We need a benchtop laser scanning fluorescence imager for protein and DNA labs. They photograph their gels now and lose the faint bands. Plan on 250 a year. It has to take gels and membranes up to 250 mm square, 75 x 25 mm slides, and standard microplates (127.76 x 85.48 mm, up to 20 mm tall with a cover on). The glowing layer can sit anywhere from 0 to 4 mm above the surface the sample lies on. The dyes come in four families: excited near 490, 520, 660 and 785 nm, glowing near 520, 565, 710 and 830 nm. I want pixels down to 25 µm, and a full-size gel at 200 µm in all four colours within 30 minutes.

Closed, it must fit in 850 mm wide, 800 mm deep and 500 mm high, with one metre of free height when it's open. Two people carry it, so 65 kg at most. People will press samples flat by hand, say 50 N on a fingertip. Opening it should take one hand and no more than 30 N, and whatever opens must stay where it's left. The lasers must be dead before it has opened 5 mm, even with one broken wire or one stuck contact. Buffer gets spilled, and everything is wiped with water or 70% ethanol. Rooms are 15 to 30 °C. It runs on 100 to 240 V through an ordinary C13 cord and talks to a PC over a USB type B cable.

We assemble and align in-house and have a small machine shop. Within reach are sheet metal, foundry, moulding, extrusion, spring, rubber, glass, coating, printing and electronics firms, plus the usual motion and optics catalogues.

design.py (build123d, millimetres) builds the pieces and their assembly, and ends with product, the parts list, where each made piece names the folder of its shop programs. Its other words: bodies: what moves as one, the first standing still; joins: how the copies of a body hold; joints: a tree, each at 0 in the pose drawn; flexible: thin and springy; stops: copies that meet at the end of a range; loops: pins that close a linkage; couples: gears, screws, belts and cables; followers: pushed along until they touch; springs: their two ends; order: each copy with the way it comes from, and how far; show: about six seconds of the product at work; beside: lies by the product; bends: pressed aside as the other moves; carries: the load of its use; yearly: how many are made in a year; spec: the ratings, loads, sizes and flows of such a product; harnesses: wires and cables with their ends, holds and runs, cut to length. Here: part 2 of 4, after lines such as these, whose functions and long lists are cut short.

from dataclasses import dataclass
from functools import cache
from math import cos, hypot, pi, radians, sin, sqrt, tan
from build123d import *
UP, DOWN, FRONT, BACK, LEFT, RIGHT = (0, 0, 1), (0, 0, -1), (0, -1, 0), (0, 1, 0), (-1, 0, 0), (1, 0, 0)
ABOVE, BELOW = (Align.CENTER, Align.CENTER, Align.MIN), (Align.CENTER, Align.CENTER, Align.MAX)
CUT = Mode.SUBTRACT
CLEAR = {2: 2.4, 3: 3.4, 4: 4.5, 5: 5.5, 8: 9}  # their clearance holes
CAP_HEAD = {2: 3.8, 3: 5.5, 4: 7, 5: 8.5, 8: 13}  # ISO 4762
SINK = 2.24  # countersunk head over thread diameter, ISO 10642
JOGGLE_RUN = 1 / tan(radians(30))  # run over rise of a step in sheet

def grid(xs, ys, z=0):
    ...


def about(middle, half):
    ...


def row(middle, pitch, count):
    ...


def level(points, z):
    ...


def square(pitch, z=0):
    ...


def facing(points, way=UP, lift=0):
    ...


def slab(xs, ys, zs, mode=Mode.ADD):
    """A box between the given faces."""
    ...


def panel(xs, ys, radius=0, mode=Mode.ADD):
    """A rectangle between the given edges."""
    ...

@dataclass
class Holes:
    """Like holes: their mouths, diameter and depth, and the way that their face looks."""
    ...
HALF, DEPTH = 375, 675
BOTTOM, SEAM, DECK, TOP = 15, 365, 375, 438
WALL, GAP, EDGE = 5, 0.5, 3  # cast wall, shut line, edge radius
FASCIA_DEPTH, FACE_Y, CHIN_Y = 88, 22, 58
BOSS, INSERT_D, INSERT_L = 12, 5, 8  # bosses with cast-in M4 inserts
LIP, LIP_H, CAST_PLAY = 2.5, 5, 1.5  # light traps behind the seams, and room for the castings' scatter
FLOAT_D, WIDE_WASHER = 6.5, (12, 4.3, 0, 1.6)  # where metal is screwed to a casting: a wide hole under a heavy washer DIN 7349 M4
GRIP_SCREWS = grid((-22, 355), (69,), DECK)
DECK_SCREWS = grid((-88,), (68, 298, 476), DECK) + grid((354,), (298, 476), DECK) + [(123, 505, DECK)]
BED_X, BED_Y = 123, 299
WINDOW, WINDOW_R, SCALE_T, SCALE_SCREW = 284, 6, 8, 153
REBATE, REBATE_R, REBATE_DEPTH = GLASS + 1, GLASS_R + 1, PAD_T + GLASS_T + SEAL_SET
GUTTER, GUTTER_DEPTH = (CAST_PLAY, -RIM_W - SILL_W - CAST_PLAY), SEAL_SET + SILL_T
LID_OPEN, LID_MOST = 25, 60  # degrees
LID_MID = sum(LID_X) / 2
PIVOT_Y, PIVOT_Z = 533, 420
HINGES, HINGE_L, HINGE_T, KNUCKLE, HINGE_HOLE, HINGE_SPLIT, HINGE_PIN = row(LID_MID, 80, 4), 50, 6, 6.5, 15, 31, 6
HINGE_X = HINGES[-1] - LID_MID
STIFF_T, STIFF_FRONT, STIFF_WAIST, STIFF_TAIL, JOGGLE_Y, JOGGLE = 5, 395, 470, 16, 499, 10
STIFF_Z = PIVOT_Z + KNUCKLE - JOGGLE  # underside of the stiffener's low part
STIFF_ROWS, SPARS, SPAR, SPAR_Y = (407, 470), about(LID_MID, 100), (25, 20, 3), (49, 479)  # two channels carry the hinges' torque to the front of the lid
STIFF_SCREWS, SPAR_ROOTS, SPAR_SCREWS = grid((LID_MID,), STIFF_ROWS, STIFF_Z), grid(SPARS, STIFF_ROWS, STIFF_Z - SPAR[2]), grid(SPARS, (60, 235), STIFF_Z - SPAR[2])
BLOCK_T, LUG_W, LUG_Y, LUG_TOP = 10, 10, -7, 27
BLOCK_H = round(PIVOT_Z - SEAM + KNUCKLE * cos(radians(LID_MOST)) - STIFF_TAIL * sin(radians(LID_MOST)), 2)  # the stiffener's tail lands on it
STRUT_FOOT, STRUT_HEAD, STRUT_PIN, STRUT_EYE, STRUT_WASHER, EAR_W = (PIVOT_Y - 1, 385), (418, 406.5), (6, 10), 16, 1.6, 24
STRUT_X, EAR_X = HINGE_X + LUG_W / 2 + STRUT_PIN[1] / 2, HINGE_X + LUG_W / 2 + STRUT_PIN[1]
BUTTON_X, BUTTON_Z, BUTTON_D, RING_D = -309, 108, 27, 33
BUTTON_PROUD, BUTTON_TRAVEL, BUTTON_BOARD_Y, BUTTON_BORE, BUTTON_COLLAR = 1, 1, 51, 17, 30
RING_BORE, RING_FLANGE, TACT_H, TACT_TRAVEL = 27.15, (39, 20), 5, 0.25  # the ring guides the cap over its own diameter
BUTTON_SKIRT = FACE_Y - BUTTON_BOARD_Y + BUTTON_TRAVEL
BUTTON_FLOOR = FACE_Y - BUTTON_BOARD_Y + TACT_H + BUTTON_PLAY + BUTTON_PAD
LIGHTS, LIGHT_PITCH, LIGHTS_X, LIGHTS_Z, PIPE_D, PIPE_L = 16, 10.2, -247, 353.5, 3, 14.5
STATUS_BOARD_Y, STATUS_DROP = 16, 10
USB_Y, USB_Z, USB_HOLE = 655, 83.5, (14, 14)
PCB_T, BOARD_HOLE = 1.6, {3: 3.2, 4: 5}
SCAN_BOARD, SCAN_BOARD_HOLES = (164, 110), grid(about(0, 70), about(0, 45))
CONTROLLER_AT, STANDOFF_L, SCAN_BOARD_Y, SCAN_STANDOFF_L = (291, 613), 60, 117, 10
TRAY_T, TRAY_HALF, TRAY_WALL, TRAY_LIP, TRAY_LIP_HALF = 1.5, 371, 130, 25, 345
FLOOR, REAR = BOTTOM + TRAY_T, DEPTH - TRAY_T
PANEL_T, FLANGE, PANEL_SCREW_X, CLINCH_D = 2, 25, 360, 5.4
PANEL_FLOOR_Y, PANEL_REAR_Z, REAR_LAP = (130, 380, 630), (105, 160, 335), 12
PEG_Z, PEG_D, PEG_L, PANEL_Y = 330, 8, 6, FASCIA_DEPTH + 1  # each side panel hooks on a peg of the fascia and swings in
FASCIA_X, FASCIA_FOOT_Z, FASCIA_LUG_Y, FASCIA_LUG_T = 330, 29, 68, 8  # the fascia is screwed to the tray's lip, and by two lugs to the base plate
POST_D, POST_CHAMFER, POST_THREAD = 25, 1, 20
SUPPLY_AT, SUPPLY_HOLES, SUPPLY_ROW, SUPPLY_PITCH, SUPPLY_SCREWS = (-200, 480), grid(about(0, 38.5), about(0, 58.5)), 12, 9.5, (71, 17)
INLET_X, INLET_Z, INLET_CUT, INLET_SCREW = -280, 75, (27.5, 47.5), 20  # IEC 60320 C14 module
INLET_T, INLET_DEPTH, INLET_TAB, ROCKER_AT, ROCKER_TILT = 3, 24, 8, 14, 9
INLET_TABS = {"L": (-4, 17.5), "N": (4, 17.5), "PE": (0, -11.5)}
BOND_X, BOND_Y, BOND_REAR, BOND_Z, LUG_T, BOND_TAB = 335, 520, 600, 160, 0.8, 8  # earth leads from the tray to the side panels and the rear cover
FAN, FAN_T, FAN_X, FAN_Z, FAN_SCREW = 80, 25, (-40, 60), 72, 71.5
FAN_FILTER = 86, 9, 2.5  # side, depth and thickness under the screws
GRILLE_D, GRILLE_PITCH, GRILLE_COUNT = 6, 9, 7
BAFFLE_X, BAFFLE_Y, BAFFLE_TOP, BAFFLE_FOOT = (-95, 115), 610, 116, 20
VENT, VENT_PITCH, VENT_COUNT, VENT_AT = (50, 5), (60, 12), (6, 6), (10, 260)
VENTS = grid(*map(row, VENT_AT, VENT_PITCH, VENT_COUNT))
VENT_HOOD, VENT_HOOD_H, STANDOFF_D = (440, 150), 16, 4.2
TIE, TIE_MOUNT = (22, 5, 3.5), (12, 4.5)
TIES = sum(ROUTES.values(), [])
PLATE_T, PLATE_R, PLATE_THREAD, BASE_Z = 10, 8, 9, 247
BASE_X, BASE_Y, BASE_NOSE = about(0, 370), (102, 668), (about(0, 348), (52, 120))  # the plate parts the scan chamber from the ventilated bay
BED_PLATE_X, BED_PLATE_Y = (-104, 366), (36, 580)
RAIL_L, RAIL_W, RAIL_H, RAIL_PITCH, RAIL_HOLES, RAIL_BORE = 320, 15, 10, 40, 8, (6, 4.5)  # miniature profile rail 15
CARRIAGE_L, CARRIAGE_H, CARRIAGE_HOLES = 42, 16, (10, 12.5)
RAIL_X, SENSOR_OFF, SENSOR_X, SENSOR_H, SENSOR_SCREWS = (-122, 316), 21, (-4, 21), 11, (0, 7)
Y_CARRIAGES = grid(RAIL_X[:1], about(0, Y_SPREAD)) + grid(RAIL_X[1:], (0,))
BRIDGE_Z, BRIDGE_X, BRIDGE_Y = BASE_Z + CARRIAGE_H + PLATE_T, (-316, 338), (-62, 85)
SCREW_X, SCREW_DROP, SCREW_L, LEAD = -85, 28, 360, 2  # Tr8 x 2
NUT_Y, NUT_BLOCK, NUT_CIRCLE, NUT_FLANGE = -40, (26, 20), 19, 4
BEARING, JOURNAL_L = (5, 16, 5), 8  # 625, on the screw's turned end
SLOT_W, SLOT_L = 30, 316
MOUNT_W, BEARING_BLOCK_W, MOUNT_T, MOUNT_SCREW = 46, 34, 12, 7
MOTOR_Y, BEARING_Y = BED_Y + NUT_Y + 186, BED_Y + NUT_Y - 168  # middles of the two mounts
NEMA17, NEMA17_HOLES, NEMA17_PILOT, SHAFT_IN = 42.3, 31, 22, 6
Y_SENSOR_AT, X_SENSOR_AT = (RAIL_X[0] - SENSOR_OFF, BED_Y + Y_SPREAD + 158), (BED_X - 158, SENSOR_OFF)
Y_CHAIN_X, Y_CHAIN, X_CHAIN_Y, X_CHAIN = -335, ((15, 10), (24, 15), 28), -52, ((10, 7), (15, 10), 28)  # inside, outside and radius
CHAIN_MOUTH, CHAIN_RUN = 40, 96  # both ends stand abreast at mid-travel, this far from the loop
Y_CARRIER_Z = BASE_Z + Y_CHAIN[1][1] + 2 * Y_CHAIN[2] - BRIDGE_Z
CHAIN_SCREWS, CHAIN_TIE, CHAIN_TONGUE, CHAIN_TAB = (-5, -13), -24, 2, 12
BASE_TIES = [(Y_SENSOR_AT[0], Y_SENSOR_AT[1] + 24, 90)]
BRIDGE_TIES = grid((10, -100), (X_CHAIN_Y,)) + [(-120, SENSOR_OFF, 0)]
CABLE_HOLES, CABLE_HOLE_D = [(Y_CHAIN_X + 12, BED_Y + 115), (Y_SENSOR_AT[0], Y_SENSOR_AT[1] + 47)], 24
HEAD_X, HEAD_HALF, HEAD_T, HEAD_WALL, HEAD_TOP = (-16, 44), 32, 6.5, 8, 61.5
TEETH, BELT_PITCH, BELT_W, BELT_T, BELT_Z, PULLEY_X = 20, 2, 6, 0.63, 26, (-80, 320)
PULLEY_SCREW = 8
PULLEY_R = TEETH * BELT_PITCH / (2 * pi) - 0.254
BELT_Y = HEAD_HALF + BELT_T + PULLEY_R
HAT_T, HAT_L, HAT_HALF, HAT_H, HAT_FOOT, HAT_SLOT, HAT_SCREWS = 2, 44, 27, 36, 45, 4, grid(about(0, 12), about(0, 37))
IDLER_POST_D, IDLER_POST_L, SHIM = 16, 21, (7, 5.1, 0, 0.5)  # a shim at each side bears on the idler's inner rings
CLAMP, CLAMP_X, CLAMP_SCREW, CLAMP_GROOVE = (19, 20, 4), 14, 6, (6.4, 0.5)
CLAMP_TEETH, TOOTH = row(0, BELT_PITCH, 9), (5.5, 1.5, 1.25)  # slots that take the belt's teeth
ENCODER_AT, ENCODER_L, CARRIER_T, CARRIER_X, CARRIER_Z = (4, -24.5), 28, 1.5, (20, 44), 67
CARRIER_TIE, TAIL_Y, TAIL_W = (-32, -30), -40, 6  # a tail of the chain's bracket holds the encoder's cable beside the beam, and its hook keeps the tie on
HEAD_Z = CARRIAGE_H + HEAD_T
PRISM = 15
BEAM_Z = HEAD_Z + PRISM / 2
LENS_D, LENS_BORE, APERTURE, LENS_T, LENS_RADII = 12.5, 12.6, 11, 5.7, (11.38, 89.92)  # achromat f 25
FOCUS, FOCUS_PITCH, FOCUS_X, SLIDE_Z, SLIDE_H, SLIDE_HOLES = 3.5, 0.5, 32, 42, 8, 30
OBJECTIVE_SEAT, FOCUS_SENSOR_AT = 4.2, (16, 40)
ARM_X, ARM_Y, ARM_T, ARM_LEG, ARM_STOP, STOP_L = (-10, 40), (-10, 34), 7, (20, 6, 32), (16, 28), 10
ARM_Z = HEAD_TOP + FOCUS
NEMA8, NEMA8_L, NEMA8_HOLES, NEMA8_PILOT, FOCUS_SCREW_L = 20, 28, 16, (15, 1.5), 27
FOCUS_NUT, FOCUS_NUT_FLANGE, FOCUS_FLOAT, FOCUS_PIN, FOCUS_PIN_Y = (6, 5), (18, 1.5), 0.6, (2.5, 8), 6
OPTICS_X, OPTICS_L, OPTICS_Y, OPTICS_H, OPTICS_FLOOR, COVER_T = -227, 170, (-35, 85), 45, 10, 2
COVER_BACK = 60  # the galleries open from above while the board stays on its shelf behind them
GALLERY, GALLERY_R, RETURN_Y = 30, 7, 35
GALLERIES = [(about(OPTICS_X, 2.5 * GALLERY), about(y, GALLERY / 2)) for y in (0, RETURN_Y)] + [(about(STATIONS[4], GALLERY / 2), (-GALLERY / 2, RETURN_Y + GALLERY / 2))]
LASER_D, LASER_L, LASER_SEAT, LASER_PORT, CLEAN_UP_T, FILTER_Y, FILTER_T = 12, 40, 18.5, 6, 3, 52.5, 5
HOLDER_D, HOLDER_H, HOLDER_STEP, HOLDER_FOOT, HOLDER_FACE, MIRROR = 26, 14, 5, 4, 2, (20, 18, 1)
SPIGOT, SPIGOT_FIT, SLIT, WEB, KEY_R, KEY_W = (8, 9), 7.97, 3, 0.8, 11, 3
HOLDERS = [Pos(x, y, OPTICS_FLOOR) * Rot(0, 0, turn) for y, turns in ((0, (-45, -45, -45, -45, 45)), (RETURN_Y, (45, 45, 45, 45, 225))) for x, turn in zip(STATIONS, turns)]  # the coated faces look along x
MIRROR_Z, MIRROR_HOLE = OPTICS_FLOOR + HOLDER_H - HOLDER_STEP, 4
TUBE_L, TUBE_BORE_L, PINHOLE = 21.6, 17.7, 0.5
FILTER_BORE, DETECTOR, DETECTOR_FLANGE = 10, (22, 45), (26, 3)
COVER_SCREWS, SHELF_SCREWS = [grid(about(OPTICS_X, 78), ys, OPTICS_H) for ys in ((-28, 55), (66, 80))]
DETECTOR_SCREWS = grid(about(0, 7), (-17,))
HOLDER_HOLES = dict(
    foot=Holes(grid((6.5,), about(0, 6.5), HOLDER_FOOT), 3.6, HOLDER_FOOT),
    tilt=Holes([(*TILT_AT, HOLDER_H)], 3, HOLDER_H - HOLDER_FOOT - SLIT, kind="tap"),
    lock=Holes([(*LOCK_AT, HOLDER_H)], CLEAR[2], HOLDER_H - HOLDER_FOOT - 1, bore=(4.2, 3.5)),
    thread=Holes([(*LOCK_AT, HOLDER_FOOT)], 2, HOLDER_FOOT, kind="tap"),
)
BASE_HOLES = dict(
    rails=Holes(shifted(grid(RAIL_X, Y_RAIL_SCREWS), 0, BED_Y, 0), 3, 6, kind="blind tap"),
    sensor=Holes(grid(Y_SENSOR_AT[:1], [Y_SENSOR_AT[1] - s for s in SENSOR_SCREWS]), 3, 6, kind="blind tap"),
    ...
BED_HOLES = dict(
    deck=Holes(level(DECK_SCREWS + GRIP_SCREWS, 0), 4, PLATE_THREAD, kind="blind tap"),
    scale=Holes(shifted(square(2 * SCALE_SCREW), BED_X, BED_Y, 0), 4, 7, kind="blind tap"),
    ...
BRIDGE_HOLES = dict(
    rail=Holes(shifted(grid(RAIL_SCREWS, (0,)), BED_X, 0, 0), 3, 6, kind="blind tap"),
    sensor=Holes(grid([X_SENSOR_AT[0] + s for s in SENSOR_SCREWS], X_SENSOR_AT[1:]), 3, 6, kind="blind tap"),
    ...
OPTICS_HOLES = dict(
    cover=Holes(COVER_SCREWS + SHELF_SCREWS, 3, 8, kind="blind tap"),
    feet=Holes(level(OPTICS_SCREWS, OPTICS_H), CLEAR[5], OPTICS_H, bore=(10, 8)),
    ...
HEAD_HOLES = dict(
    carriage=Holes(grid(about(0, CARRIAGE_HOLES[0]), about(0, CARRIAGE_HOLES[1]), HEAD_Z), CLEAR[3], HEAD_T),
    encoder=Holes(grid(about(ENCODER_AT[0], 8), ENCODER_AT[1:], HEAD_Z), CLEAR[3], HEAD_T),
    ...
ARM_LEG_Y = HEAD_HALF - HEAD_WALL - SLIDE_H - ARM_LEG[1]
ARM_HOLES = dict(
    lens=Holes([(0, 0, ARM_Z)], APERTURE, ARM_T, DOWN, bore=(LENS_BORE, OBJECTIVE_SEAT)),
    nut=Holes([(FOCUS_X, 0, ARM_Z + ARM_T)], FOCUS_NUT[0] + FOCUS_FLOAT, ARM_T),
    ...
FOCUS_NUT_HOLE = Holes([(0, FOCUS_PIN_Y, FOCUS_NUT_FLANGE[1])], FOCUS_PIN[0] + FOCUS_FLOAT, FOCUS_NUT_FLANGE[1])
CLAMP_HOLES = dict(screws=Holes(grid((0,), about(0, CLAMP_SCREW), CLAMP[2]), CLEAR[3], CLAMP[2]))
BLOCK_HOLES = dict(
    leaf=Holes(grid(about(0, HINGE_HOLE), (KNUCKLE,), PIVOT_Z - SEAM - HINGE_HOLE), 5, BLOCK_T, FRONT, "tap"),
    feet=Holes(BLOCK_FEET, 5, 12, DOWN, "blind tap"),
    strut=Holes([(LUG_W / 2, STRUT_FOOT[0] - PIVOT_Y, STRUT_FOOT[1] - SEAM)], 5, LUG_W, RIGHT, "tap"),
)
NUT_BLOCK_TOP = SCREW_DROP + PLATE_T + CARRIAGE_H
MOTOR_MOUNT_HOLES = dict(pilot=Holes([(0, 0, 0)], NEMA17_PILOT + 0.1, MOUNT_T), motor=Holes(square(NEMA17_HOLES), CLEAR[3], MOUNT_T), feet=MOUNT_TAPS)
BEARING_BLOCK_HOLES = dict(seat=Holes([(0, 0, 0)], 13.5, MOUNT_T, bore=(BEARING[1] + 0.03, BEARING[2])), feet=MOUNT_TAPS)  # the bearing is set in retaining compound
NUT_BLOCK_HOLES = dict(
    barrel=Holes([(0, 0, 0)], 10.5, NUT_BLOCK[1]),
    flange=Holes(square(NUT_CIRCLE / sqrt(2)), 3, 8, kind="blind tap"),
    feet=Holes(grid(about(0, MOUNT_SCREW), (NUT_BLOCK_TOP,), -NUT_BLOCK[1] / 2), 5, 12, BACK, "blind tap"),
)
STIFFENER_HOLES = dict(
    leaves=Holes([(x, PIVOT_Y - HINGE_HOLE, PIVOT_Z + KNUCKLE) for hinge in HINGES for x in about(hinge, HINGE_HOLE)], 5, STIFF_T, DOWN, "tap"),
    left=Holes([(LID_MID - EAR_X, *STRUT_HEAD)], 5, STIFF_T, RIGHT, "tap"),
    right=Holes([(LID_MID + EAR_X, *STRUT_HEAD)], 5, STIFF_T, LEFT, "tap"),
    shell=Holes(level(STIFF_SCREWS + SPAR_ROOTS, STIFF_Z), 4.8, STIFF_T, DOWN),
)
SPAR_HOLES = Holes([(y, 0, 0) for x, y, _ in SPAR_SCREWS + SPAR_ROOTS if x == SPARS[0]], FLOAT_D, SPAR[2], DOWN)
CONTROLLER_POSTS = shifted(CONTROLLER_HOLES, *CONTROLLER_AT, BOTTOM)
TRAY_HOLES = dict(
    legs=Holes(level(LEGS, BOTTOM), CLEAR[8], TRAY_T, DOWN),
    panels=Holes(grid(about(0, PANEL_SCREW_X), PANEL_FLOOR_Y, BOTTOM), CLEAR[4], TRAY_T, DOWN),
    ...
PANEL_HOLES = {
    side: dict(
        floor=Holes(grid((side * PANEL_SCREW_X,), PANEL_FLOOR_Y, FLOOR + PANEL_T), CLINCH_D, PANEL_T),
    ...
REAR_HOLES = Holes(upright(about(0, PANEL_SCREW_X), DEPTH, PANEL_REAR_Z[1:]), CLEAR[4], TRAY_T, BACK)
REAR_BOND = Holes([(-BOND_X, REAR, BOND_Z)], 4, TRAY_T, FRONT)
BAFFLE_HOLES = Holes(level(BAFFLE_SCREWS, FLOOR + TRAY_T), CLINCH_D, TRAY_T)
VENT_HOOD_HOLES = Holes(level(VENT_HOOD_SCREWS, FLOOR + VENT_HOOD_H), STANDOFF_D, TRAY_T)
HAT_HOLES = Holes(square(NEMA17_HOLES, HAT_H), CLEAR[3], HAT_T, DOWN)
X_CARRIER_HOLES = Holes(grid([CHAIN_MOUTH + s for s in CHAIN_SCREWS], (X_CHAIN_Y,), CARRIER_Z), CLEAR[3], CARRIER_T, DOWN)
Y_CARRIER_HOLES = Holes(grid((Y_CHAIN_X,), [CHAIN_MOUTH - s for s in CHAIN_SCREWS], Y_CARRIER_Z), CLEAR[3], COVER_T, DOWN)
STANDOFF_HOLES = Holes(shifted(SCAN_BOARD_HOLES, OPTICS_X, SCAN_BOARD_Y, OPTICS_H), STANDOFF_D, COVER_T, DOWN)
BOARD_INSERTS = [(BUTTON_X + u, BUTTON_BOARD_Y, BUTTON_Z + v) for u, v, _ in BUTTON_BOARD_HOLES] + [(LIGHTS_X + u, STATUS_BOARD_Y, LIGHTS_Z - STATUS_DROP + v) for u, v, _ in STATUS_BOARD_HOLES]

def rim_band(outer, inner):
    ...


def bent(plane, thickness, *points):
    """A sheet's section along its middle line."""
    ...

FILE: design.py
def make_tray():
    half, front = TRAY_T / 2, FASCIA_DEPTH
    with BuildPart() as tray:
        extrude(bent(Plane.YZ, TRAY_T, (front + 2 * TRAY_T, BOTTOM + half), (DEPTH - half, BOTTOM + half), (DEPTH - half, TRAY_WALL)), TRAY_HALF, both=True)
        extrude(bent(Plane.YZ, TRAY_T, (front + half, BOTTOM + TRAY_LIP), (front + half, BOTTOM + half), (front + TRAY_LIP, BOTTOM + half)), TRAY_LIP_HALF, both=True)
        with BuildSketch(Plane.XY.offset(BOTTOM)):
            with Locations(*VENTS):
                SlotOverall(*VENT)
        extrude(amount=TRAY_T, mode=CUT)
        with BuildSketch(Plane.XZ.offset(-DEPTH)):
            with Locations((INLET_X, INLET_Z)):
                Rectangle(*INLET_CUT)
        extrude(amount=TRAY_T, mode=CUT)
        for holes in TRAY_HOLES.values():
            holes.cut()
        for drop, mode in ((0, Mode.ADD), (TRAY_T, CUT)):  # bridges for cable ties
            with BuildSketch(*[Location((x, y, FLOOR - drop), (0, 0, turn)) * Plane.XZ.location for x, y, turn in TIES]):
                Trapezoid(TIE[0], TIE[2], 45, align=(Align.CENTER, Align.MIN))
            extrude(amount=TIE[1] / 2, both=True, mode=mode)
    return tray.part


def make_side_panel(side):
    """side is 1 for the right panel and -1 for the left."""
    half, bend = PANEL_T / 2, 2 * PANEL_T
    web, tip, front, rear = side * (HALF - half), side * (HALF - FLANGE), PANEL_Y + half, REAR - half
    with BuildPart() as cover:
        extrude(bent(Plane.XY.offset(SEAM - GAP), PANEL_T, (tip, front), (web, front), (web, rear), (tip, rear)), SEAM - GAP - FLOOR - bend, DOWN)
        extrude(bent(Plane.XZ.offset(-PANEL_Y - bend - PANEL_T), PANEL_T, (tip, FLOOR + half), (web, FLOOR + half), (web, FLOOR + FLANGE)), REAR - PANEL_Y - 2 * (bend + PANEL_T), BACK)
        slab((tip, side * (BED_PLATE_X[1] + PANEL_T)), (PANEL_Y, PANEL_Y + PANEL_T), (SEAM - PLATE_T - EDGE, SEAM), CUT)  # clears the bed plate
        for holes in PANEL_HOLES[side].values():
            holes.cut()
        with BuildSketch(Plane((side * PANEL_SCREW_X, PANEL_Y, PEG_Z), UP, BACK)):
            SlotCenterToCenter(2 * CAST_PLAY, PEG_D + GAP)
        extrude(amount=PANEL_T, mode=CUT)
        if side == 1:
            with BuildSketch(Plane.YZ.offset(HALF)):
                with Locations((USB_Y, USB_Z)):
                    RectangleRounded(*USB_HOLE, 1)
            extrude(amount=-PANEL_T, mode=CUT)
    return cover.part


def make_rear_cover():  # its stepped lower edge is stiff and laps behind the tray's wall
    y, z = REAR + TRAY_T / 2, TRAY_WALL + 1 + TRAY_T / 2
    with BuildPart() as cover:
        slab(about(0, TRAY_HALF), (REAR, DEPTH), (z + 1.5 * TRAY_T, SEAM - GAP))
        extrude(bent(Plane.YZ, TRAY_T, (y, z + FLANGE), (y, z), (y - REAR_LAP, z), (y - REAR_LAP, z - REAR_LAP)), HALF - FLANGE - 1, both=True)
        REAR_HOLES.cut()
        REAR_BOND.cut()
    return cover.part


def make_fan_baffle():  # a wall and a roof stop the light that comes through the fans, and turn their air to both sides
    low = FLOOR + TRAY_T / 2
    with BuildPart() as baffle:
        extrude(bent(Plane.YZ.offset(BAFFLE_X[0]), TRAY_T, (BAFFLE_Y - BAFFLE_FOOT, low), (BAFFLE_Y, low), (BAFFLE_Y, BAFFLE_TOP), (REAR - 1, BAFFLE_TOP)), BAFFLE_X[1] - BAFFLE_X[0], RIGHT)
        BAFFLE_HOLES.cut()
    return baffle.part


def make_vent_hood():  # a light trap on standoffs over the slots by which the air leaves
    with BuildPart() as hood:
        with BuildSketch(Plane((*VENT_AT, FLOOR + VENT_HOOD_H))):
            RectangleRounded(*VENT_HOOD, PLATE_R)
        extrude(amount=-TRAY_T)
        VENT_HOOD_HOLES.cut()
    return hood.part


def make_lid_spar():  # a stock channel with its back on z = 0
    width, height, wall = SPAR
    with BuildPart() as spar:
        slab(SPAR_Y, about(0, width / 2), (0, height))
        slab(SPAR_Y, about(0, width / 2 - wall), (wall, height), CUT)
        SPAR_HOLES.cut()
    return spar.part


def make_lid_stiffener():
    low, half, waist = STIFF_Z + STIFF_T / 2, HINGE_X + HINGE_L / 2, EAR_X - STIFF_T
    path = (STIFF_FRONT, low), (JOGGLE_Y - JOGGLE * JOGGLE_RUN, low), (JOGGLE_Y, low + JOGGLE), (PIVOT_Y + STIFF_TAIL, low + JOGGLE)
    with BuildPart() as plate:
        extrude(bent(Plane.YZ.offset(LID_MID), STIFF_T, *path), half, both=True)
        for side in (-1, 1):
            slab((LID_MID + side * waist, LID_MID + side * half), (STIFF_FRONT, STIFF_WAIST), (STIFF_Z, TOP), CUT)
            ear = LID_MID + side * (EAR_X + STIFF_T / 2)
            extrude(bent(Plane.XZ.offset(-STRUT_HEAD[0]), STIFF_T, (LID_MID + side * HINGE_X, low), (ear, low), (ear, STRUT_HEAD[1] - STRUT_PIN[1])), EAR_W / 2, both=True)
        for holes in STIFFENER_HOLES.values():
            holes.cut()
    return plate.part


def make_motor_bracket():
    """A hat over the pulley. Its slots tension the belt."""
    half = HAT_T / 2
    leg = (HAT_HALF - half, HAT_H + half), (HAT_HALF - half, half), (HAT_FOOT, half)
    with BuildPart() as hat:
        extrude(bent(Plane.YZ, HAT_T, *[(-y, z) for y, z in leg[::-1]], *leg), HAT_L / 2, both=True)
        with BuildSketch():
            with Locations(*HAT_SCREWS):
                SlotCenterToCenter(HAT_SLOT, CLEAR[4])
        extrude(amount=HAT_T, mode=CUT)
        Holes([(0, 0, HAT_H)], NEMA17_PILOT + GAP, HAT_T, DOWN).cut()
        HAT_HOLES.cut()
    return hat.part


def make_chain_bracket():
    y, z = -HEAD_HALF - CARRIER_T / 2, CARRIER_Z + CARRIER_T / 2
    with BuildPart() as bracket:
        extrude(bent(Plane.YZ.offset(CARRIER_X[0]), CARRIER_T, (y, CARRIAGE_H - 1), (y, z), (X_CHAIN_Y - CHAIN_TAB, z)), CARRIER_X[1] - CARRIER_X[0], RIGHT)
        with BuildSketch(Plane.XY.offset(CARRIER_Z)):
            panel((CARRIER_TIE[0] - TAIL_W / 2, CARRIER_X[0]), about(TAIL_Y, TAIL_W / 2))
            panel(about(CARRIER_TIE[0], TAIL_W / 2), (TAIL_Y, CARRIER_TIE[1] + TAIL_W))
        extrude(amount=CARRIER_T)
        Holes(HEAD_HOLES["carrier"].mouths, CLEAR[3], CARRIER_T, BACK).cut()
        X_CARRIER_HOLES.cut()
    return bracket.part


def make_optics_cover():
    with BuildPart() as cover:
        with BuildSketch(Plane.XY.offset(OPTICS_H)):
            panel(about(OPTICS_X, OPTICS_L / 2), (OPTICS_Y[0], COVER_BACK), EDGE)
        extrude(amount=COVER_T)
        Holes(COVER_SCREWS, CLEAR[3], COVER_T, DOWN).cut()
    return cover.part


def make_board_shelf():
    """It carries the scan board over the detectors; its ear leads the bridge's cable chain."""
    left, ear = OPTICS_X - OPTICS_L / 2, Y_CHAIN_X - CHAIN_TAB
    with BuildPart() as shelf:
        with BuildSketch(Plane.XY.offset(OPTICS_H)) as outline:
            panel((left, left + OPTICS_L), (COVER_BACK + GAP, SCAN_BOARD_Y + SCAN_BOARD[1] / 2))
            panel((ear, left), (COVER_BACK + GAP, OPTICS_Y[1]))
            panel((ear, Y_CHAIN_X + CHAIN_TAB), (CHAIN_MOUTH - EDGE, OPTICS_Y[1]))
            fillet(outline.vertices(), EDGE)
        extrude(amount=COVER_T)
        for holes in (Holes(SHELF_SCREWS, CLEAR[3], COVER_T, DOWN), STANDOFF_HOLES, Y_CARRIER_HOLES):
            holes.cut()
    return shelf.part


# Milled pieces. The three plates have their tops at z = 0
def make_base_plate():
    with BuildPart() as plate:
        with BuildSketch() as outline:
            panel(BASE_X, BASE_Y)
            panel(*BASE_NOSE)
            fillet(outline.vertices(), PLATE_R)
            panel(about(SCREW_X, SLOT_W / 2), about(BED_Y + NUT_Y, SLOT_L / 2), PLATE_R + 1, CUT)
            with Locations(*CABLE_HOLES):
                Circle(CABLE_HOLE_D / 2, mode=CUT)
        extrude(amount=-PLATE_T)
        for holes in BASE_HOLES.values():
            holes.cut()
    return plate.part


def make_bed_plate():
    with BuildPart() as plate:
        with BuildSketch():
            panel(BED_PLATE_X, BED_PLATE_Y, PLATE_R)
            panel(about(BED_X, WINDOW / 2), about(BED_Y, WINDOW / 2), WINDOW_R, CUT)
        extrude(amount=-PLATE_T)
        with BuildSketch():
            panel(about(BED_X, REBATE / 2), about(BED_Y, REBATE / 2), REBATE_R)
        extrude(amount=-REBATE_DEPTH, mode=CUT)
        extrude(Pos(BED_X, BED_Y) * rim_band(*GUTTER), -GUTTER_DEPTH, mode=CUT)
        for holes in BED_HOLES.values():
            holes.cut()
    return plate.part


def make_bridge():
    with BuildPart() as plate:
        with BuildSketch():
            panel(BRIDGE_X, BRIDGE_Y, PLATE_R)
        extrude(amount=-PLATE_T)
        for holes in BRIDGE_HOLES.values():
            holes.cut()
    return plate.part


def drilled(xs, ys, zs, table):
    with BuildPart() as block:
        slab(xs, ys, zs)
        for holes in table.values():
            holes.cut()
    return block.part


def make_motor_mount():
    return drilled(about(0, MOUNT_W / 2), (-MOUNT_W / 2, SCREW_DROP), (-MOUNT_T, 0), MOTOR_MOUNT_HOLES)


def make_bearing_block():
    return drilled(about(0, BEARING_BLOCK_W / 2), (-BEARING_BLOCK_W / 2, SCREW_DROP), (-MOUNT_T, 0), BEARING_BLOCK_HOLES)


def make_nut_block():
    return drilled(about(0, NUT_BLOCK[0] / 2), (-NUT_BLOCK[0] / 2, NUT_BLOCK_TOP), (-NUT_BLOCK[1], 0), NUT_BLOCK_HOLES)


def make_belt_clamp():
    with BuildPart() as clamp:
        add(drilled(about(0, CLAMP[0] / 2), about(0, CLAMP[1] / 2), (0, CLAMP[2]), CLAMP_HOLES))
        slab(about(0, CLAMP[0] / 2), about(0, CLAMP_GROOVE[0] / 2), (0, CLAMP_GROOVE[1]), CUT)
        with BuildSketch():
            with Locations(*grid(CLAMP_TEETH, (0,))):
                SlotCenterToCenter(*TOOTH[:2], rotation=90)
        extrude(amount=TOOTH[2], mode=CUT)
    return clamp.part


def make_head_body():
    with BuildPart() as head:
        slab(HEAD_X, about(0, HEAD_HALF), (CARRIAGE_H, HEAD_Z))
        slab(HEAD_X, (HEAD_HALF - HEAD_WALL, HEAD_HALF), (HEAD_Z, HEAD_TOP))
        for holes in HEAD_HOLES.values():
            holes.cut()
    return head.part


def make_lens_arm():
    with BuildPart() as arm:
        slab(ARM_X, ARM_Y, (ARM_Z, ARM_Z + ARM_T))
        slab(about(0, ARM_LEG[0] / 2), (ARM_LEG_Y, ARM_LEG_Y + ARM_LEG[1]), (ARM_Z - ARM_LEG[2], ARM_Z))
        for holes in ARM_HOLES.values():
            holes.cut()
    return arm.part


def make_optics_housing():
    """One gallery merges the lasers, the other splits the light that comes back."""
    with BuildPart() as housing:
        slab(about(OPTICS_X, OPTICS_L / 2), OPTICS_Y, (0, OPTICS_H))
        with BuildSketch(Plane.XY.offset(OPTICS_FLOOR)):
            for xs, ys in GALLERIES:
                panel(xs, ys, GALLERY_R)
        extrude(amount=OPTICS_H, mode=CUT)
        for holes in OPTICS_HOLES.values():
            holes.cut()
    return housing.part


def make_hinge_block():
    """It stands on the bed plate under the lid's pivot; on the outer two, a gas spring pushes on the lug."""
    with BuildPart() as block:
        slab(about(0, HINGE_L / 2), (KNUCKLE, KNUCKLE + BLOCK_T), (0, BLOCK_H))
        slab(about(0, LUG_W / 2), (LUG_Y, KNUCKLE), (0, LUG_TOP))
        for holes in BLOCK_HOLES.values():
            holes.cut()
    return block.part


# Turned pieces, along z
def turned(*points):
    """A body of revolution from its half section, as (radius, z)."""
    with BuildPart() as body:
        with BuildSketch(Plane.XZ):
            with BuildLine():
                Polyline(*points, close=True)
            make_face()
        revolve()
    return body.part


def sleeve(outer, inner, bottom, top):
    return turned((inner / 2, bottom), (outer / 2, bottom), (outer / 2, top), (inner / 2, top))


def make_pillar(length):
    with BuildPart() as pillar:
        Cylinder(POST_D / 2, length, align=ABOVE)
        chamfer(pillar.edges().filter_by(GeomType.CIRCLE), POST_CHAMFER)
        Holes([(0, 0, length)], 8, POST_THREAD, UP, "blind tap").cut()
        Holes([(0, 0, 0)], 8, POST_THREAD, DOWN, "blind tap").cut()
    return pillar.part


def make_idler_post():
    with BuildPart() as post:
        Cylinder(IDLER_POST_D / 2, IDLER_POST_L, align=ABOVE)
        chamfer(post.edges().filter_by(GeomType.CIRCLE), GAP)
        Holes([(0, 0, 0)], 4, IDLER_POST_L, DOWN, "tap").cut()
    return post.part


def make_focus_nut():
    """M4 x 0.5. It floats in the arm and centres itself on the screw; the spring holds the arm up against its flange, and a pin keeps it from turning."""
    with BuildPart() as nut:
        add(sleeve(FOCUS_NUT[0], 4, -FOCUS_NUT[1], 0))
        add(sleeve(FOCUS_NUT_FLANGE[0], 4, 0, FOCUS_NUT_FLANGE[1]))
        FOCUS_NUT_HOLE.cut()
    return nut.part


def make_pinhole_tube():
    """It presses the lens home and holds the pinhole in its focus."""
    tip = TUBE_BORE_L + (APERTURE - PINHOLE) / 2 / tan(radians(59))
    return turned((APERTURE / 2, 0), (LENS_D / 2, 0), (LENS_D / 2, TUBE_L), (PINHOLE / 2, TUBE_L), (PINHOLE / 2, tip), (APERTURE / 2, TUBE_BORE_L))


def make_mirror_holder():
    """The plate is bonded to its flat, with the coated face on the spigot's axis. All is set from above: an eccentric key in the foot's
    notch turns it before two screws clamp it, and a set screw against a lock screw tilts its top on the web."""
    with BuildPart() as holder:
        Cylinder(HOLDER_D / 2, HOLDER_H, align=ABOVE)
        Cylinder(SPIGOT_FIT / 2, SPIGOT[1], align=BELOW)
        slab((-MIRROR[2], HOLDER_D), about(0, HOLDER_D), (HOLDER_H - HOLDER_STEP, HOLDER_H), CUT)
        slab((HOLDER_FACE, HOLDER_D), about(0, HOLDER_D), (HOLDER_FOOT, HOLDER_H), CUT)
        slab((-HOLDER_D, HOLDER_FACE - WEB), about(0, HOLDER_D), (HOLDER_FOOT, HOLDER_FOOT + SLIT), CUT)
        with BuildSketch():
            SlotCenterPoint((HOLDER_D / 2, 0), (KEY_R - GAP, 0), KEY_W)
        extrude(amount=HOLDER_FOOT, mode=CUT)
        for holes in HOLDER_HOLES.values():
            holes.cut()
    return holder.part


def make_light_ring():  # z = 0 is the fascia's face
    bore, back = RING_BORE / 2, -WALL - RING_FLANGE[1]
    return turned((bore, back), (RING_FLANGE[0] / 2, back), (RING_FLANGE[0] / 2, -WALL), (RING_D / 2, -WALL), (RING_D / 2, BUTTON_PROUD - GAP), (RING_D / 2 - GAP, BUTTON_PROUD), (bore, BUTTON_PROUD))


def make_button_cap():
    """Its collar rests behind the ring; its skirt lands on the board, and the switch bears only what the pad passes on."""
    skirt, floor, collar, r = BUTTON_SKIRT, BUTTON_FLOOR, -WALL - RING_FLANGE[1], BUTTON_D / 2
    return turned((0, floor), (BUTTON_BORE / 2, floor), (BUTTON_BORE / 2, skirt), (BUTTON_COLLAR / 2, skirt), (BUTTON_COLLAR / 2, collar), (r, collar), (r, BUTTON_PROUD - GAP), (r - GAP, BUTTON_PROUD), (0, BUTTON_PROUD))


def make_spring(spring):
    return sleeve(spring["outer"], spring["outer"] - 2 * spring["wire"], 0, spring["fitted_length"])


def make_board(size, screws, thread):
    with BuildPart() as board:
        with BuildSketch():
            RectangleRounded(*size, EDGE)
            with Locations(*screws):
                Circle(BOARD_HOLE[thread] / 2, mode=CUT)
        extrude(amount=PCB_T)
    return board.part


# Bought parts
@cache
def make_screw(standard, d, length):
    with BuildPart() as screw:
        Cylinder(d / 2, length, align=BELOW)
        top = 0
        if standard == "ISO10642":
            Cone(d / 2, d * SINK / 2, d * (SINK - 1) / 2, align=BELOW)
        elif standard == "ISO4762":
            top = d
            Cylinder(CAP_HEAD[d] / 2, top, align=ABOVE)
        elif standard != "ISO4026":
            top = (0.55 if standard == "ISO7380" else 0.83) * d
            Cone(0.95 * d, 0.5 * d, top, align=ABOVE)
        with BuildSketch(Plane.XY.offset(top)):
            RegularPolygon(0.3 * d, 6, major_radius=False)
        extrude(amount=-0.45 * d, mode=CUT)
    return screw.part


def make_shoulder_screw(d, length, thread, tip, head, height):
    return turned((0, -tip), (thread / 2, -tip), (thread / 2, 0), (d / 2, 0), (d / 2, length), (head / 2, length), (head / 2, length + height), (0, length + height))


def make_hexagon(flats, d, length):
    with BuildPart() as nut:
        with BuildSketch():
            RegularPolygon(flats / 2, 6, major_radius=False, rotation=30)
            Circle(d / 2, mode=CUT)
        extrude(amount=length)
    return nut.part


def make_lock_nut():  # ISO 10511 M4
    return make_hexagon(7, 4, 3.2) + sleeve(6.6, 4, 3.2, 5)


def make_insert():
    return sleeve(INSERT_D, 4, -INSERT_L, 0)


def make_clinch_nut():
    return turned((2, -0.9), (CLINCH_D / 2, -0.9), (CLINCH_D / 2, 0), (3.95, 0), (3.95, 2), (2, 2))


def make_studded_rubber(seat, tip, height, thread, stud):
    """A foot or buffer: the stud points up, the rubber down."""
    return turned((0, -height), (tip / 2, -height), (seat / 2, 0), (thread / 2, 0), (thread / 2, stud), (0, stud))


def rail_section(width, height, play=0):
    w, n, h = width / 2 + play, 0.42 * width + play, height
    with BuildSketch(Plane.YZ) as section:
        Polygon((0, 0), (w, 0), (w, 0.45 * h), (n, 0.6 * h), (w, 0.8 * h), (w, h + play), (0, h + play), align=None)
        mirror(about=Plane.YZ)
    return section.sketch


def make_rail(length, width, height, screws, d, bore):
    with BuildPart() as rail:
        extrude(rail_section(width, height), length / 2, both=True)
        Holes(grid(screws, (0,), height), CLEAR[d], height, bore=bore).cut()
    return rail.part


def make_carriage(length, width, zs, rail, screws, d, depth):
    with BuildPart() as carriage:
        slab(about(0, length / 2), about(0, width / 2), zs)
        extrude(rail_section(*rail, 0.15), length / 2, both=True, mode=CUT)
        Holes(screws, d, depth).cut()
    return carriage.part


def make_stepper(side, length, shaft, pilot, screws, d, depth):
    """The flange's face lies on z = 0."""
    with BuildPart() as motor:
        Box(side, side, length, align=BELOW)
        chamfer(motor.edges().filter_by(Axis.Z), side / 14)
        Cylinder(pilot[0] / 2, pilot[1], align=ABOVE)
        Holes([(0, 0, pilot[1])], shaft + 0.1, SHAFT_IN + pilot[1]).cut()
        Holes(screws, d, depth, DOWN if screws[0][2] else UP).cut()
    return motor.part


def make_shaft(d, length, flat=0, journal=0):
    with BuildPart() as shaft:
        add(sleeve(d, 0, -SHAFT_IN, length))
        if journal:
            add(sleeve(2 * d, BEARING[0], length - journal, length), mode=CUT)
        if flat:
            slab((d / 2 - GAP, d), about(0, d), (length - flat, length), CUT)
    return shaft.part


def make_lead_nut():  # Tr8 x 2, with a spring between its two halves inside; the flange seats on z = 0
    with BuildPart() as nut:
        add(sleeve(12.7, 8, 0, 25))
        add(sleeve(25.4, 8, 0, NUT_FLANGE))
        Holes(square(NUT_CIRCLE / sqrt(2)), 3.5, NUT_FLANGE, DOWN).cut()
    return nut.part


def make_pulley(hub):
    """GT2, about the belt's middle; without a hub it is the idler."""
    with BuildPart() as pulley:
        add(turned((2.52, -4.5 - hub), (8, -4.5 - hub), (8, -3.5), (PULLEY_R, -3.5), (PULLEY_R, 3.5), (8, 3.5), (8, 4.5), (2.52, 4.5)))
        if hub:
            Holes([(8, 0, -PULLEY_SCREW)], 3, 8, RIGHT).cut()
    return pulley.part


def make_belt():  # its teeth, on the inside, are left off
    with BuildPart() as belt:
        with BuildSketch():
            for r, mode in ((PULLEY_R + BELT_T, Mode.ADD), (PULLEY_R, CUT)):
                SlotCenterToCenter(PULLEY_X[1] - PULLEY_X[0], 2 * r, mode=mode)
        extrude(amount=BELT_W / 2, both=True)
    return belt.part


def make_chain_end(width):
    """A drag chain's end bracket with its tie bar."""
    with BuildPart() as bracket:
        slab((CHAIN_TIE - 6, 0), about(0, width / 2), (0, CHAIN_TONGUE))
        with Locations((CHAIN_TIE, 0, 0)):
            add(make_tie_bar())
        Holes(grid(CHAIN_SCREWS, (0,), CHAIN_TONGUE), CLEAR[3], CHAIN_TONGUE, sink=3 * SINK).cut()
    return bracket.part

def make_chain(inside, outside, radius):
    middle = outside[1] / 2 + radius
    with BuildPart() as chain:
        for width, height, mode in ((*outside, Mode.ADD), (*inside, CUT)):
            with BuildSketch(Plane.XZ):
                with Locations((0, middle)):
                    SlotCenterToCenter(2 * CHAIN_RUN, 2 * middle)
                    SlotCenterToCenter(2 * CHAIN_RUN, 2 * radius - height, mode=CUT)
                panel((-2 * CHAIN_RUN, 0), (0, 2 * middle), mode=CUT)
            extrude(amount=width / 2, both=True, mode=mode)
        add(make_chain_end(outside[0]))
    return chain.part


def make_home_sensor():  # it looks sideways at a steel carriage, or with its end at the lens arm
    return drilled(SENSOR_X, about(0, 4), (0, SENSOR_H), dict(screws=Holes(grid(SENSOR_SCREWS, (0,)), CLEAR[3], SENSOR_H, DOWN)))


def make_encoder_head():
    return drilled(about(ENCODER_AT[0], ENCODER_L / 2), about(ENCODER_AT[1], 6.5), (1, CARRIAGE_H), dict(screws=Holes(level(HEAD_HOLES["encoder"].mouths, CARRIAGE_H), 3, 6)))


def make_encoder_tape():
    return drilled(about(BED_X + ENCODER_AT[0], RAIL_L / 2), about(ENCODER_AT[1], 3), (0, 0.2), {})


def make_prism():
    with BuildPart() as prism:
        with BuildSketch(Plane.XZ):
            Polygon((-PRISM / 2, 0), (PRISM / 2, 0), (PRISM / 2, PRISM), align=None)
        extrude(amount=PRISM / 2, both=True)
    return prism.part


def sag(radius, d):
    return radius - sqrt(radius**2 - d**2 / 4)


def make_lens():
    """The convex face, for parallel light, has its vertex at z = 0."""
    r, low, high = LENS_D / 2, sag(LENS_RADII[0], LENS_D), LENS_T - sag(LENS_RADII[1], LENS_D)
    with BuildPart() as lens:
        with BuildSketch(Plane.XZ):
            with BuildLine():
                RadiusArc((0, 0), (r, low), -LENS_RADII[0])
                Line((r, low), (r, high))
                RadiusArc((r, high), (0, LENS_T), -LENS_RADII[1])
                Line((0, LENS_T), (0, 0))
            make_face()
        revolve()
    return lens.part


def make_filter():  # in its ring
    return turned((0, 0), (LENS_D / 2, 0), (LENS_D / 2, FILTER_T), (FILTER_BORE / 2, FILTER_T), (FILTER_BORE / 2, FILTER_T - 2), (0, FILTER_T - 2))


def make_mirror(hole=0):
    with BuildPart() as plate:
        slab((-MIRROR[2], 0), about(0, MIRROR[0] / 2), (0, MIRROR[1]))
        if hole:
            with Locations(*facing([(0, 0, BEAM_Z - MIRROR_Z)], (1, -1, 0))):  # along the beam
                Cylinder(hole / 2, MIRROR[0], mode=CUT)
    return plate.part


def make_detector():  # the window lies at the origin and looks to -y
    side, length = DETECTOR
    with BuildPart() as module:
        slab(about(0, side / 2), (0, length), (-side / 2, side / 2))
        slab(about(0, DETECTOR_FLANGE[0] / 2), (0, DETECTOR_FLANGE[1]), (-side, side / 2))
        Holes([(u, 0, v) for u, v, _ in DETECTOR_SCREWS], CLEAR[3], DETECTOR_FLANGE[1], FRONT).cut()
    return module.part


def make_light_pipe():  # its collar is bonded to the inside of the fascia
    return sleeve(PIPE_D, 0, 0, PIPE_L) + sleeve(2 * PIPE_D, 0, WALL, WALL + 1)


def make_o_ring():
    with BuildPart() as ring:
        Torus(5, 1)
    return ring.part


def make_hinge_leaf(barrel, pin):
    start = -HINGE_L / 2
    with BuildPart() as leaf:
        slab((KNUCKLE + 0.3, HINGE_L / 2), about(0, HINGE_L / 2), (-KNUCKLE, HINGE_T - KNUCKLE))
        slab((0, HINGE_HOLE), (start, start + barrel), (-KNUCKLE, HINGE_T - KNUCKLE))
        with Locations(*facing([(0, start, 0)], BACK)):
            Cylinder(KNUCKLE, barrel, align=ABOVE)
            if pin:
                Cylinder(HINGE_PIN / 2, HINGE_L - GAP, align=ABOVE)
            else:
                Cylinder(HINGE_PIN / 2 + 0.02, barrel, align=ABOVE, mode=CUT)
        Holes(grid((HINGE_HOLE,), about(0, HINGE_HOLE), HINGE_T - KNUCKLE), 5.3, HINGE_T, sink=5 * SINK).cut()
    return leaf.part


def make_strut_end(d, length, bore=0):
    """An eye at the origin, with the gas spring's tube or rod along x."""
    with BuildPart() as half:
        Cylinder(6, 6)
        slab((0, STRUT_EYE + 1), about(0, 2.5), about(0, 3))
        with Locations(*facing([(STRUT_EYE, 0, 0)], RIGHT)):
            Cylinder(d / 2, length, align=ABOVE)
        Cylinder(STRUT_PIN[0] / 2 + 0.05, 6, mode=CUT)
        if bore:
            Holes([(STRUT_EYE + length, 0, 0)], bore, length - 6, RIGHT).cut()
    return half.part


def make_supply():  # the terminals lie at +y
    with BuildPart() as supply:
        slab(about(0, 48.5), (-79.5, 62.5), (0, 30))
        slab(about(SUPPLY_ROW, 34), (62.5, 79.5), (0, SUPPLY_SCREWS[1]))
        with Locations(*grid(row(SUPPLY_ROW, SUPPLY_PITCH, 8), SUPPLY_SCREWS[:1])):
            Box(1.5, 17, 25, align=ABOVE)
        Holes(grid(row(0, 12, 7), row(-8.5, 12, 10), 30), 6, 1).cut()
        Holes(SUPPLY_HOLES, 3, 3, DOWN).cut()
    return supply.part


def make_inlet():
    """IEC 60320 C14 with fuse drawer and switch; the flange seats on z = 0."""
    with BuildPart() as inlet:
        with BuildSketch():
            RectangleRounded(31, 51.5, 2)
            SlotCenterToCenter(2 * INLET_SCREW, 10)
        extrude(amount=INLET_T)
        Box(INLET_CUT[0] - 0.4, INLET_CUT[1] - 0.4, INLET_DEPTH, align=BELOW)
        with BuildSketch(Plane((0, -13.5, INLET_T))):
            Polygon((-12.3, -8.3), (12.3, -8.3), (12.3, 3.3), (7.3, 8.3), (-7.3, 8.3), (-12.3, 3.3), align=None)
            with Locations((-7, -2), (7, -2), (0, 2)):
                Rectangle(2, 4, mode=CUT)
        extrude(amount=-16.5, mode=CUT)
        with Locations(*[(x, y, -INLET_DEPTH) for x, y in INLET_TABS.values()]):
            Box(0.8, 4.8, INLET_TAB, align=BELOW)
        with Locations((0, ROCKER_AT, INLET_T)):
            Box(19.2, 13, 9, align=BELOW, mode=CUT)
        with Locations((0, 0, INLET_T)):
            Box(24, 8, GAP, align=BELOW, mode=CUT)
        Holes(grid(about(0, INLET_SCREW), (0,), INLET_T), CLEAR[3], INLET_T, sink=3 * SINK).cut()
    return inlet.part


def make_earth_tab():  # a 4.8 blade, bent up beside the stud
    with BuildPart() as tab:
        slab(about(0, 4), (-BOND_TAB, 4), (0, LUG_T))
        slab(about(0, 2.4), about(LUG_T / 2 - BOND_TAB, LUG_T / 2), (0, BOND_TAB))
        Holes([(0, 0, LUG_T)], 4.3, LUG_T).cut()
    return tab.part


def make_rocker():
    with BuildPart() as rocker:
        with BuildSketch(Plane.XZ):
            Polygon((-8.2, -3), (8.2, -3), (8.8, 3.2), (0, 1.8), (-8.8, 3.2), align=None)
        extrude(amount=6.3, both=True)
    return rocker.part


def make_fan_frame():  # it blows out through z = 0
    with BuildPart() as frame:
        with BuildSketch():
            RectangleRounded(FAN, FAN, 4)
            Circle(FAN / 2 - 1.8, mode=CUT)
        extrude(amount=FAN_T)
        Cylinder(17.5, 3, align=ABOVE)
        with PolarLocations(0, 2, angular_range=180):
            Box(FAN - 2, 4, 3, align=ABOVE)
        Holes(square(FAN_SCREW), 4.3, FAN_T, DOWN).cut()
    return frame.part


def make_fan_filter():
    side, depth, seat = FAN_FILTER
    with BuildPart() as frame:
        with BuildSketch():
            RectangleRounded(side, side, 5)
            Circle(FAN / 2 - 2, mode=CUT)
        extrude(amount=depth)
        with Locations(*grid(row(0, 19, 3), (0,), depth)):
            Box(2, FAN, 1, align=BELOW)
        Holes(square(FAN_SCREW, depth), GRILLE_D, depth, bore=(12, depth - seat)).cut()
    return frame.part


def make_fan_rotor():
    with BuildPart() as rotor:
        add(sleeve(35, 0, 3.2, FAN_T - 1))
        with Locations((0, 0, 14)):
            with PolarLocations(25.5, 7):
                Box(21, 20, 1.2, (50, 0, 0))
    return rotor.part


def make_tact_switch():
    with BuildPart() as body:
        Box(6, 6, 3.5, align=ABOVE)
        with Locations(*grid((0,), about(0, 2.25))):
            Box(9, 0.7, 0.3, align=ABOVE)
        Holes([(0, 0, 3.5)], 3.7, 1.3).cut()
    return body.part


def make_tie_bar():
    with BuildPart() as bar:
        Box(6, 8, TIE_MOUNT[1], align=ABOVE)
        slab(about(0, 2), about(0, 4), (CHAIN_TONGUE, TIE_MOUNT[1] - 1), CUT)
    return bar.part


def make_tie_mount():
    with BuildPart() as mount:
        Box(TIE_MOUNT[0], TIE_MOUNT[0], 1.5, align=ABOVE)
        add(make_tie_bar())
    return mount.part


# Where the sub-assemblies stand
BASE, BED, BRIDGE = Pos(0, 0, BASE_Z), Pos(0, 0, SEAM), Pos(0, BED_Y, BRIDGE_Z)
WINDOW_AT, HEAD, HAT = Pos(BED_X, BED_Y, SEAM), BRIDGE * Pos(BED_X, 0), BRIDGE * Pos(PULLEY_X[0], BELT_Y)
LID = Pos(0, PIVOT_Y, PIVOT_Z) * Rot(-LID_OPEN, 0, 0) * Pos(0, -PIVOT_Y, -PIVOT_Z)
SCREW_Z = BASE_Z - PLATE_T - SCREW_DROP
MOUNT, STEADY, NUT = [Plane((SCREW_X, y, SCREW_Z), LEFT, BACK).location for y in (MOTOR_Y + MOUNT_T / 2, BEARING_Y + MOUNT_T / 2, BED_Y + NUT_Y + NUT_BLOCK[1] / 2)]
X_MOTOR, Y_MOTOR, FOCUS_MOTOR = HAT * Pos(0, 0, HAT_H + HAT_T) * Rot(180, 0, 0), MOUNT * Rot(180, 0, 0), HEAD * Pos(FOCUS_X, 0, HEAD_Z + NEMA8_L)
IDLER = BRIDGE * Pos(PULLEY_X[1], BELT_Y)
SLIDE = HEAD * Plane((0, HEAD_HALF - HEAD_WALL, SLIDE_Z), UP, FRONT).location
CLAMP_AT = HEAD * Plane((CLAMP_X, HEAD_HALF, BELT_Z), LEFT, BACK).location
Y_RAILS, Y_SLIDES = [[BASE * Pos(x, BED_Y + y) * Rot(0, 0, 90) for x, y, _ in points] for points in (grid(RAIL_X, (0,)), Y_CARRIAGES)]
FOCUS_SENSOR = HEAD * Plane((FOCUS_SENSOR_AT[0], HEAD_HALF - HEAD_WALL, FOCUS_SENSOR_AT[1]), UP, FRONT).location
Y_CHAIN_ENDS = [frame * Pos(Y_CHAIN_X, CHAIN_MOUTH) * Rot(0, 0, -90) * Rot(flip, 0, 0) for frame, flip in ((BASE * Pos(0, BED_Y), 0), (BRIDGE * Pos(0, 0, Y_CARRIER_Z), 180))]
X_CHAIN_ENDS = [HEAD * Pos(CHAIN_MOUTH, X_CHAIN_Y, z) * Rot(flip, 0, 0) for z, flip in ((0, 0), (CARRIER_Z, 180))]
Y_SENSOR, SENSOR_LEAD = BASE * Pos(*Y_SENSOR_AT) * Rot(0, 0, -90), Pos(SENSOR_X[0], 0, SENSOR_H / 2)
BUTTON = Plane((BUTTON_X, FACE_Y, BUTTON_Z), RIGHT, FRONT).location
BUTTON_PCB = Plane((BUTTON_X, BUTTON_BOARD_Y, BUTTON_Z), RIGHT, FRONT).location
STATUS_PCB = Plane((LIGHTS_X, STATUS_BOARD_Y, LIGHTS_Z - STATUS_DROP), RIGHT, FRONT).location
INLET = Plane((INLET_X, DEPTH, INLET_Z), LEFT, BACK).location
REAR_TAB = Plane(REAR_BOND.mouths[0], RIGHT, FRONT).location
FANS, FAN_FILTERS = [[Plane((x, y, FAN_Z), LEFT, BACK).location for x in FAN_X] for y in (REAR - FAN_T, DEPTH)]  # they blow filtered air in
FIXED_LEAVES = [Plane((x, PIVOT_Y, PIVOT_Z), DOWN, FRONT).location for x in HINGES]
MOVING_LEAVES = [LID * Plane((x, PIVOT_Y, PIVOT_Z), FRONT, DOWN).location for x in HINGES]
STRUTS = [((LID * Pos(x, *STRUT_HEAD)).position, Vector(x, *STRUT_FOOT)) for x in about(LID_MID, STRUT_X)]
FOOT_PINS = [facing([(LID_MID + way[0] * HINGE_X, *STRUT_FOOT)], way, LUG_W / 2)[0] for way in (LEFT, RIGHT)]
EARS = [STIFFENER_HOLES[ear] for ear in ("left", "right")]
HEAD_PINS = [LID * ear.places()[0] for ear in EARS]

FASCIA_SEATS = TRAY_HOLES["fascia"].backs() + [BASE * place for place in BASE_HOLES["fascia"].places(FASCIA_LUG_T)]
SPAR_SEATS, OVER_WASHER = [LID * place for place in facing(SPAR_ROOTS + SPAR_SCREWS, DOWN)], Pos(0, 0, WIDE_WASHER[3])
OPTICS_PLACES = [BRIDGE * place for place in HOLDERS]
PLATES = [place * Pos(0, 0, MIRROR_Z - OPTICS_FLOOR) for place in OPTICS_PLACES]
LASERS = [BRIDGE * place for place in OPTICS_HOLES["lasers"].places(CLEAN_UP_T)]
CHANNELS = [BRIDGE * place for place in OPTICS_HOLES["channels"].places()]
DETECTORS = [BRIDGE * Pos(*mouth) for mouth in OPTICS_HOLES["channels"].mouths]
LENS_SEAT = FILTER_T - sag(LENS_RADII[0], FILTER_BORE)
TUBE_SEAT = LENS_SEAT + LENS_T - sag(LENS_RADII[1], APERTURE)
TIE_MOUNTS = {"Base tie mount": [BASE * Location((x, y, 0), (0, 0, turn)) for x, y, turn in BASE_TIES], "Bridge tie mount": [BRIDGE * Location((x, y, 0), (0, 0, turn)) for x, y, turn in BRIDGE_TIES]}


def on(frame, places):
    return [frame * place for place in places]


CAP, BUTTON_HEAD, SUNK, GRUB = "ISO4762", "ISO7380", "ISO10642", "ISO4026"
SCREWS = {  # standard, thread, length and seats; those of the stage and the lid are set with thread locker, like the shoulder screws
    "Supply screw": (BUTTON_HEAD, 3, 4, TRAY_HOLES["supply"].places(0.5)),
    "Inlet screw": (SUNK, 3, 8, TRAY_HOLES["inlet"].places(INLET_T)),
    "Fan screw": ("TAPPING", 5.5, 13, TRAY_HOLES["fans"].places(FAN_FILTER[2])),
    "Baffle screw": (BUTTON_HEAD, 4, 6, TRAY_HOLES["baffle"].places()),
    "Hood screw": (BUTTON_HEAD, 3, 8, TRAY_HOLES["hood"].places()),
    "Standoff screw": (BUTTON_HEAD, 4, 8, TRAY_HOLES["posts"].places()),
    "Controller screw": (BUTTON_HEAD, 4, 8, facing(CONTROLLER_POSTS, UP, TRAY_T + STANDOFF_L + PCB_T)),
    "Panel screw": (BUTTON_HEAD, 4, 8, TRAY_HOLES["panels"].places()),
    "Corner screw": (BUTTON_HEAD, 4, 8, TRAY_HOLES["corners"].places()),
    "Rear screw": (BUTTON_HEAD, 4, 8, REAR_HOLES.places()),
    "Fascia screw": (BUTTON_HEAD, 4, 10, [place * OVER_WASHER for place in FASCIA_SEATS[:2]]),
    "Fascia lug screw": (CAP, 4, 16, [place * OVER_WASHER for place in FASCIA_SEATS[2:]]),
    "Front board screw": (BUTTON_HEAD, 4, 8, facing(BOARD_INSERTS, BACK, PCB_T)),
    "Deck screw": (SUNK, 4, 18, facing(DECK_SCREWS)),
    "Deck grip screw": (SUNK, 4, 18, facing(GRIP_SCREWS)),
    "Base screw": (SUNK, 8, 25, on(BASE, BASE_HOLES["legs"].places())),
    "Post screw": (CAP, 8, 25, on(BASE, BASE_HOLES["posts"].backs())),
    "Y rail screw": (CAP, 3, 10, on(BASE, BASE_HOLES["rails"].places(RAIL_H - RAIL_BORE[1]))),
    "Y sensor screw": (CAP, 3, 16, on(BASE, BASE_HOLES["sensor"].places(SENSOR_H))),
    "Y chain screw": (SUNK, 3, 6, on(BASE, BASE_HOLES["chain"].places(CHAIN_TONGUE))),
    "Mount screw": (CAP, 5, 20, on(BASE, BASE_HOLES["mounts"].places())),
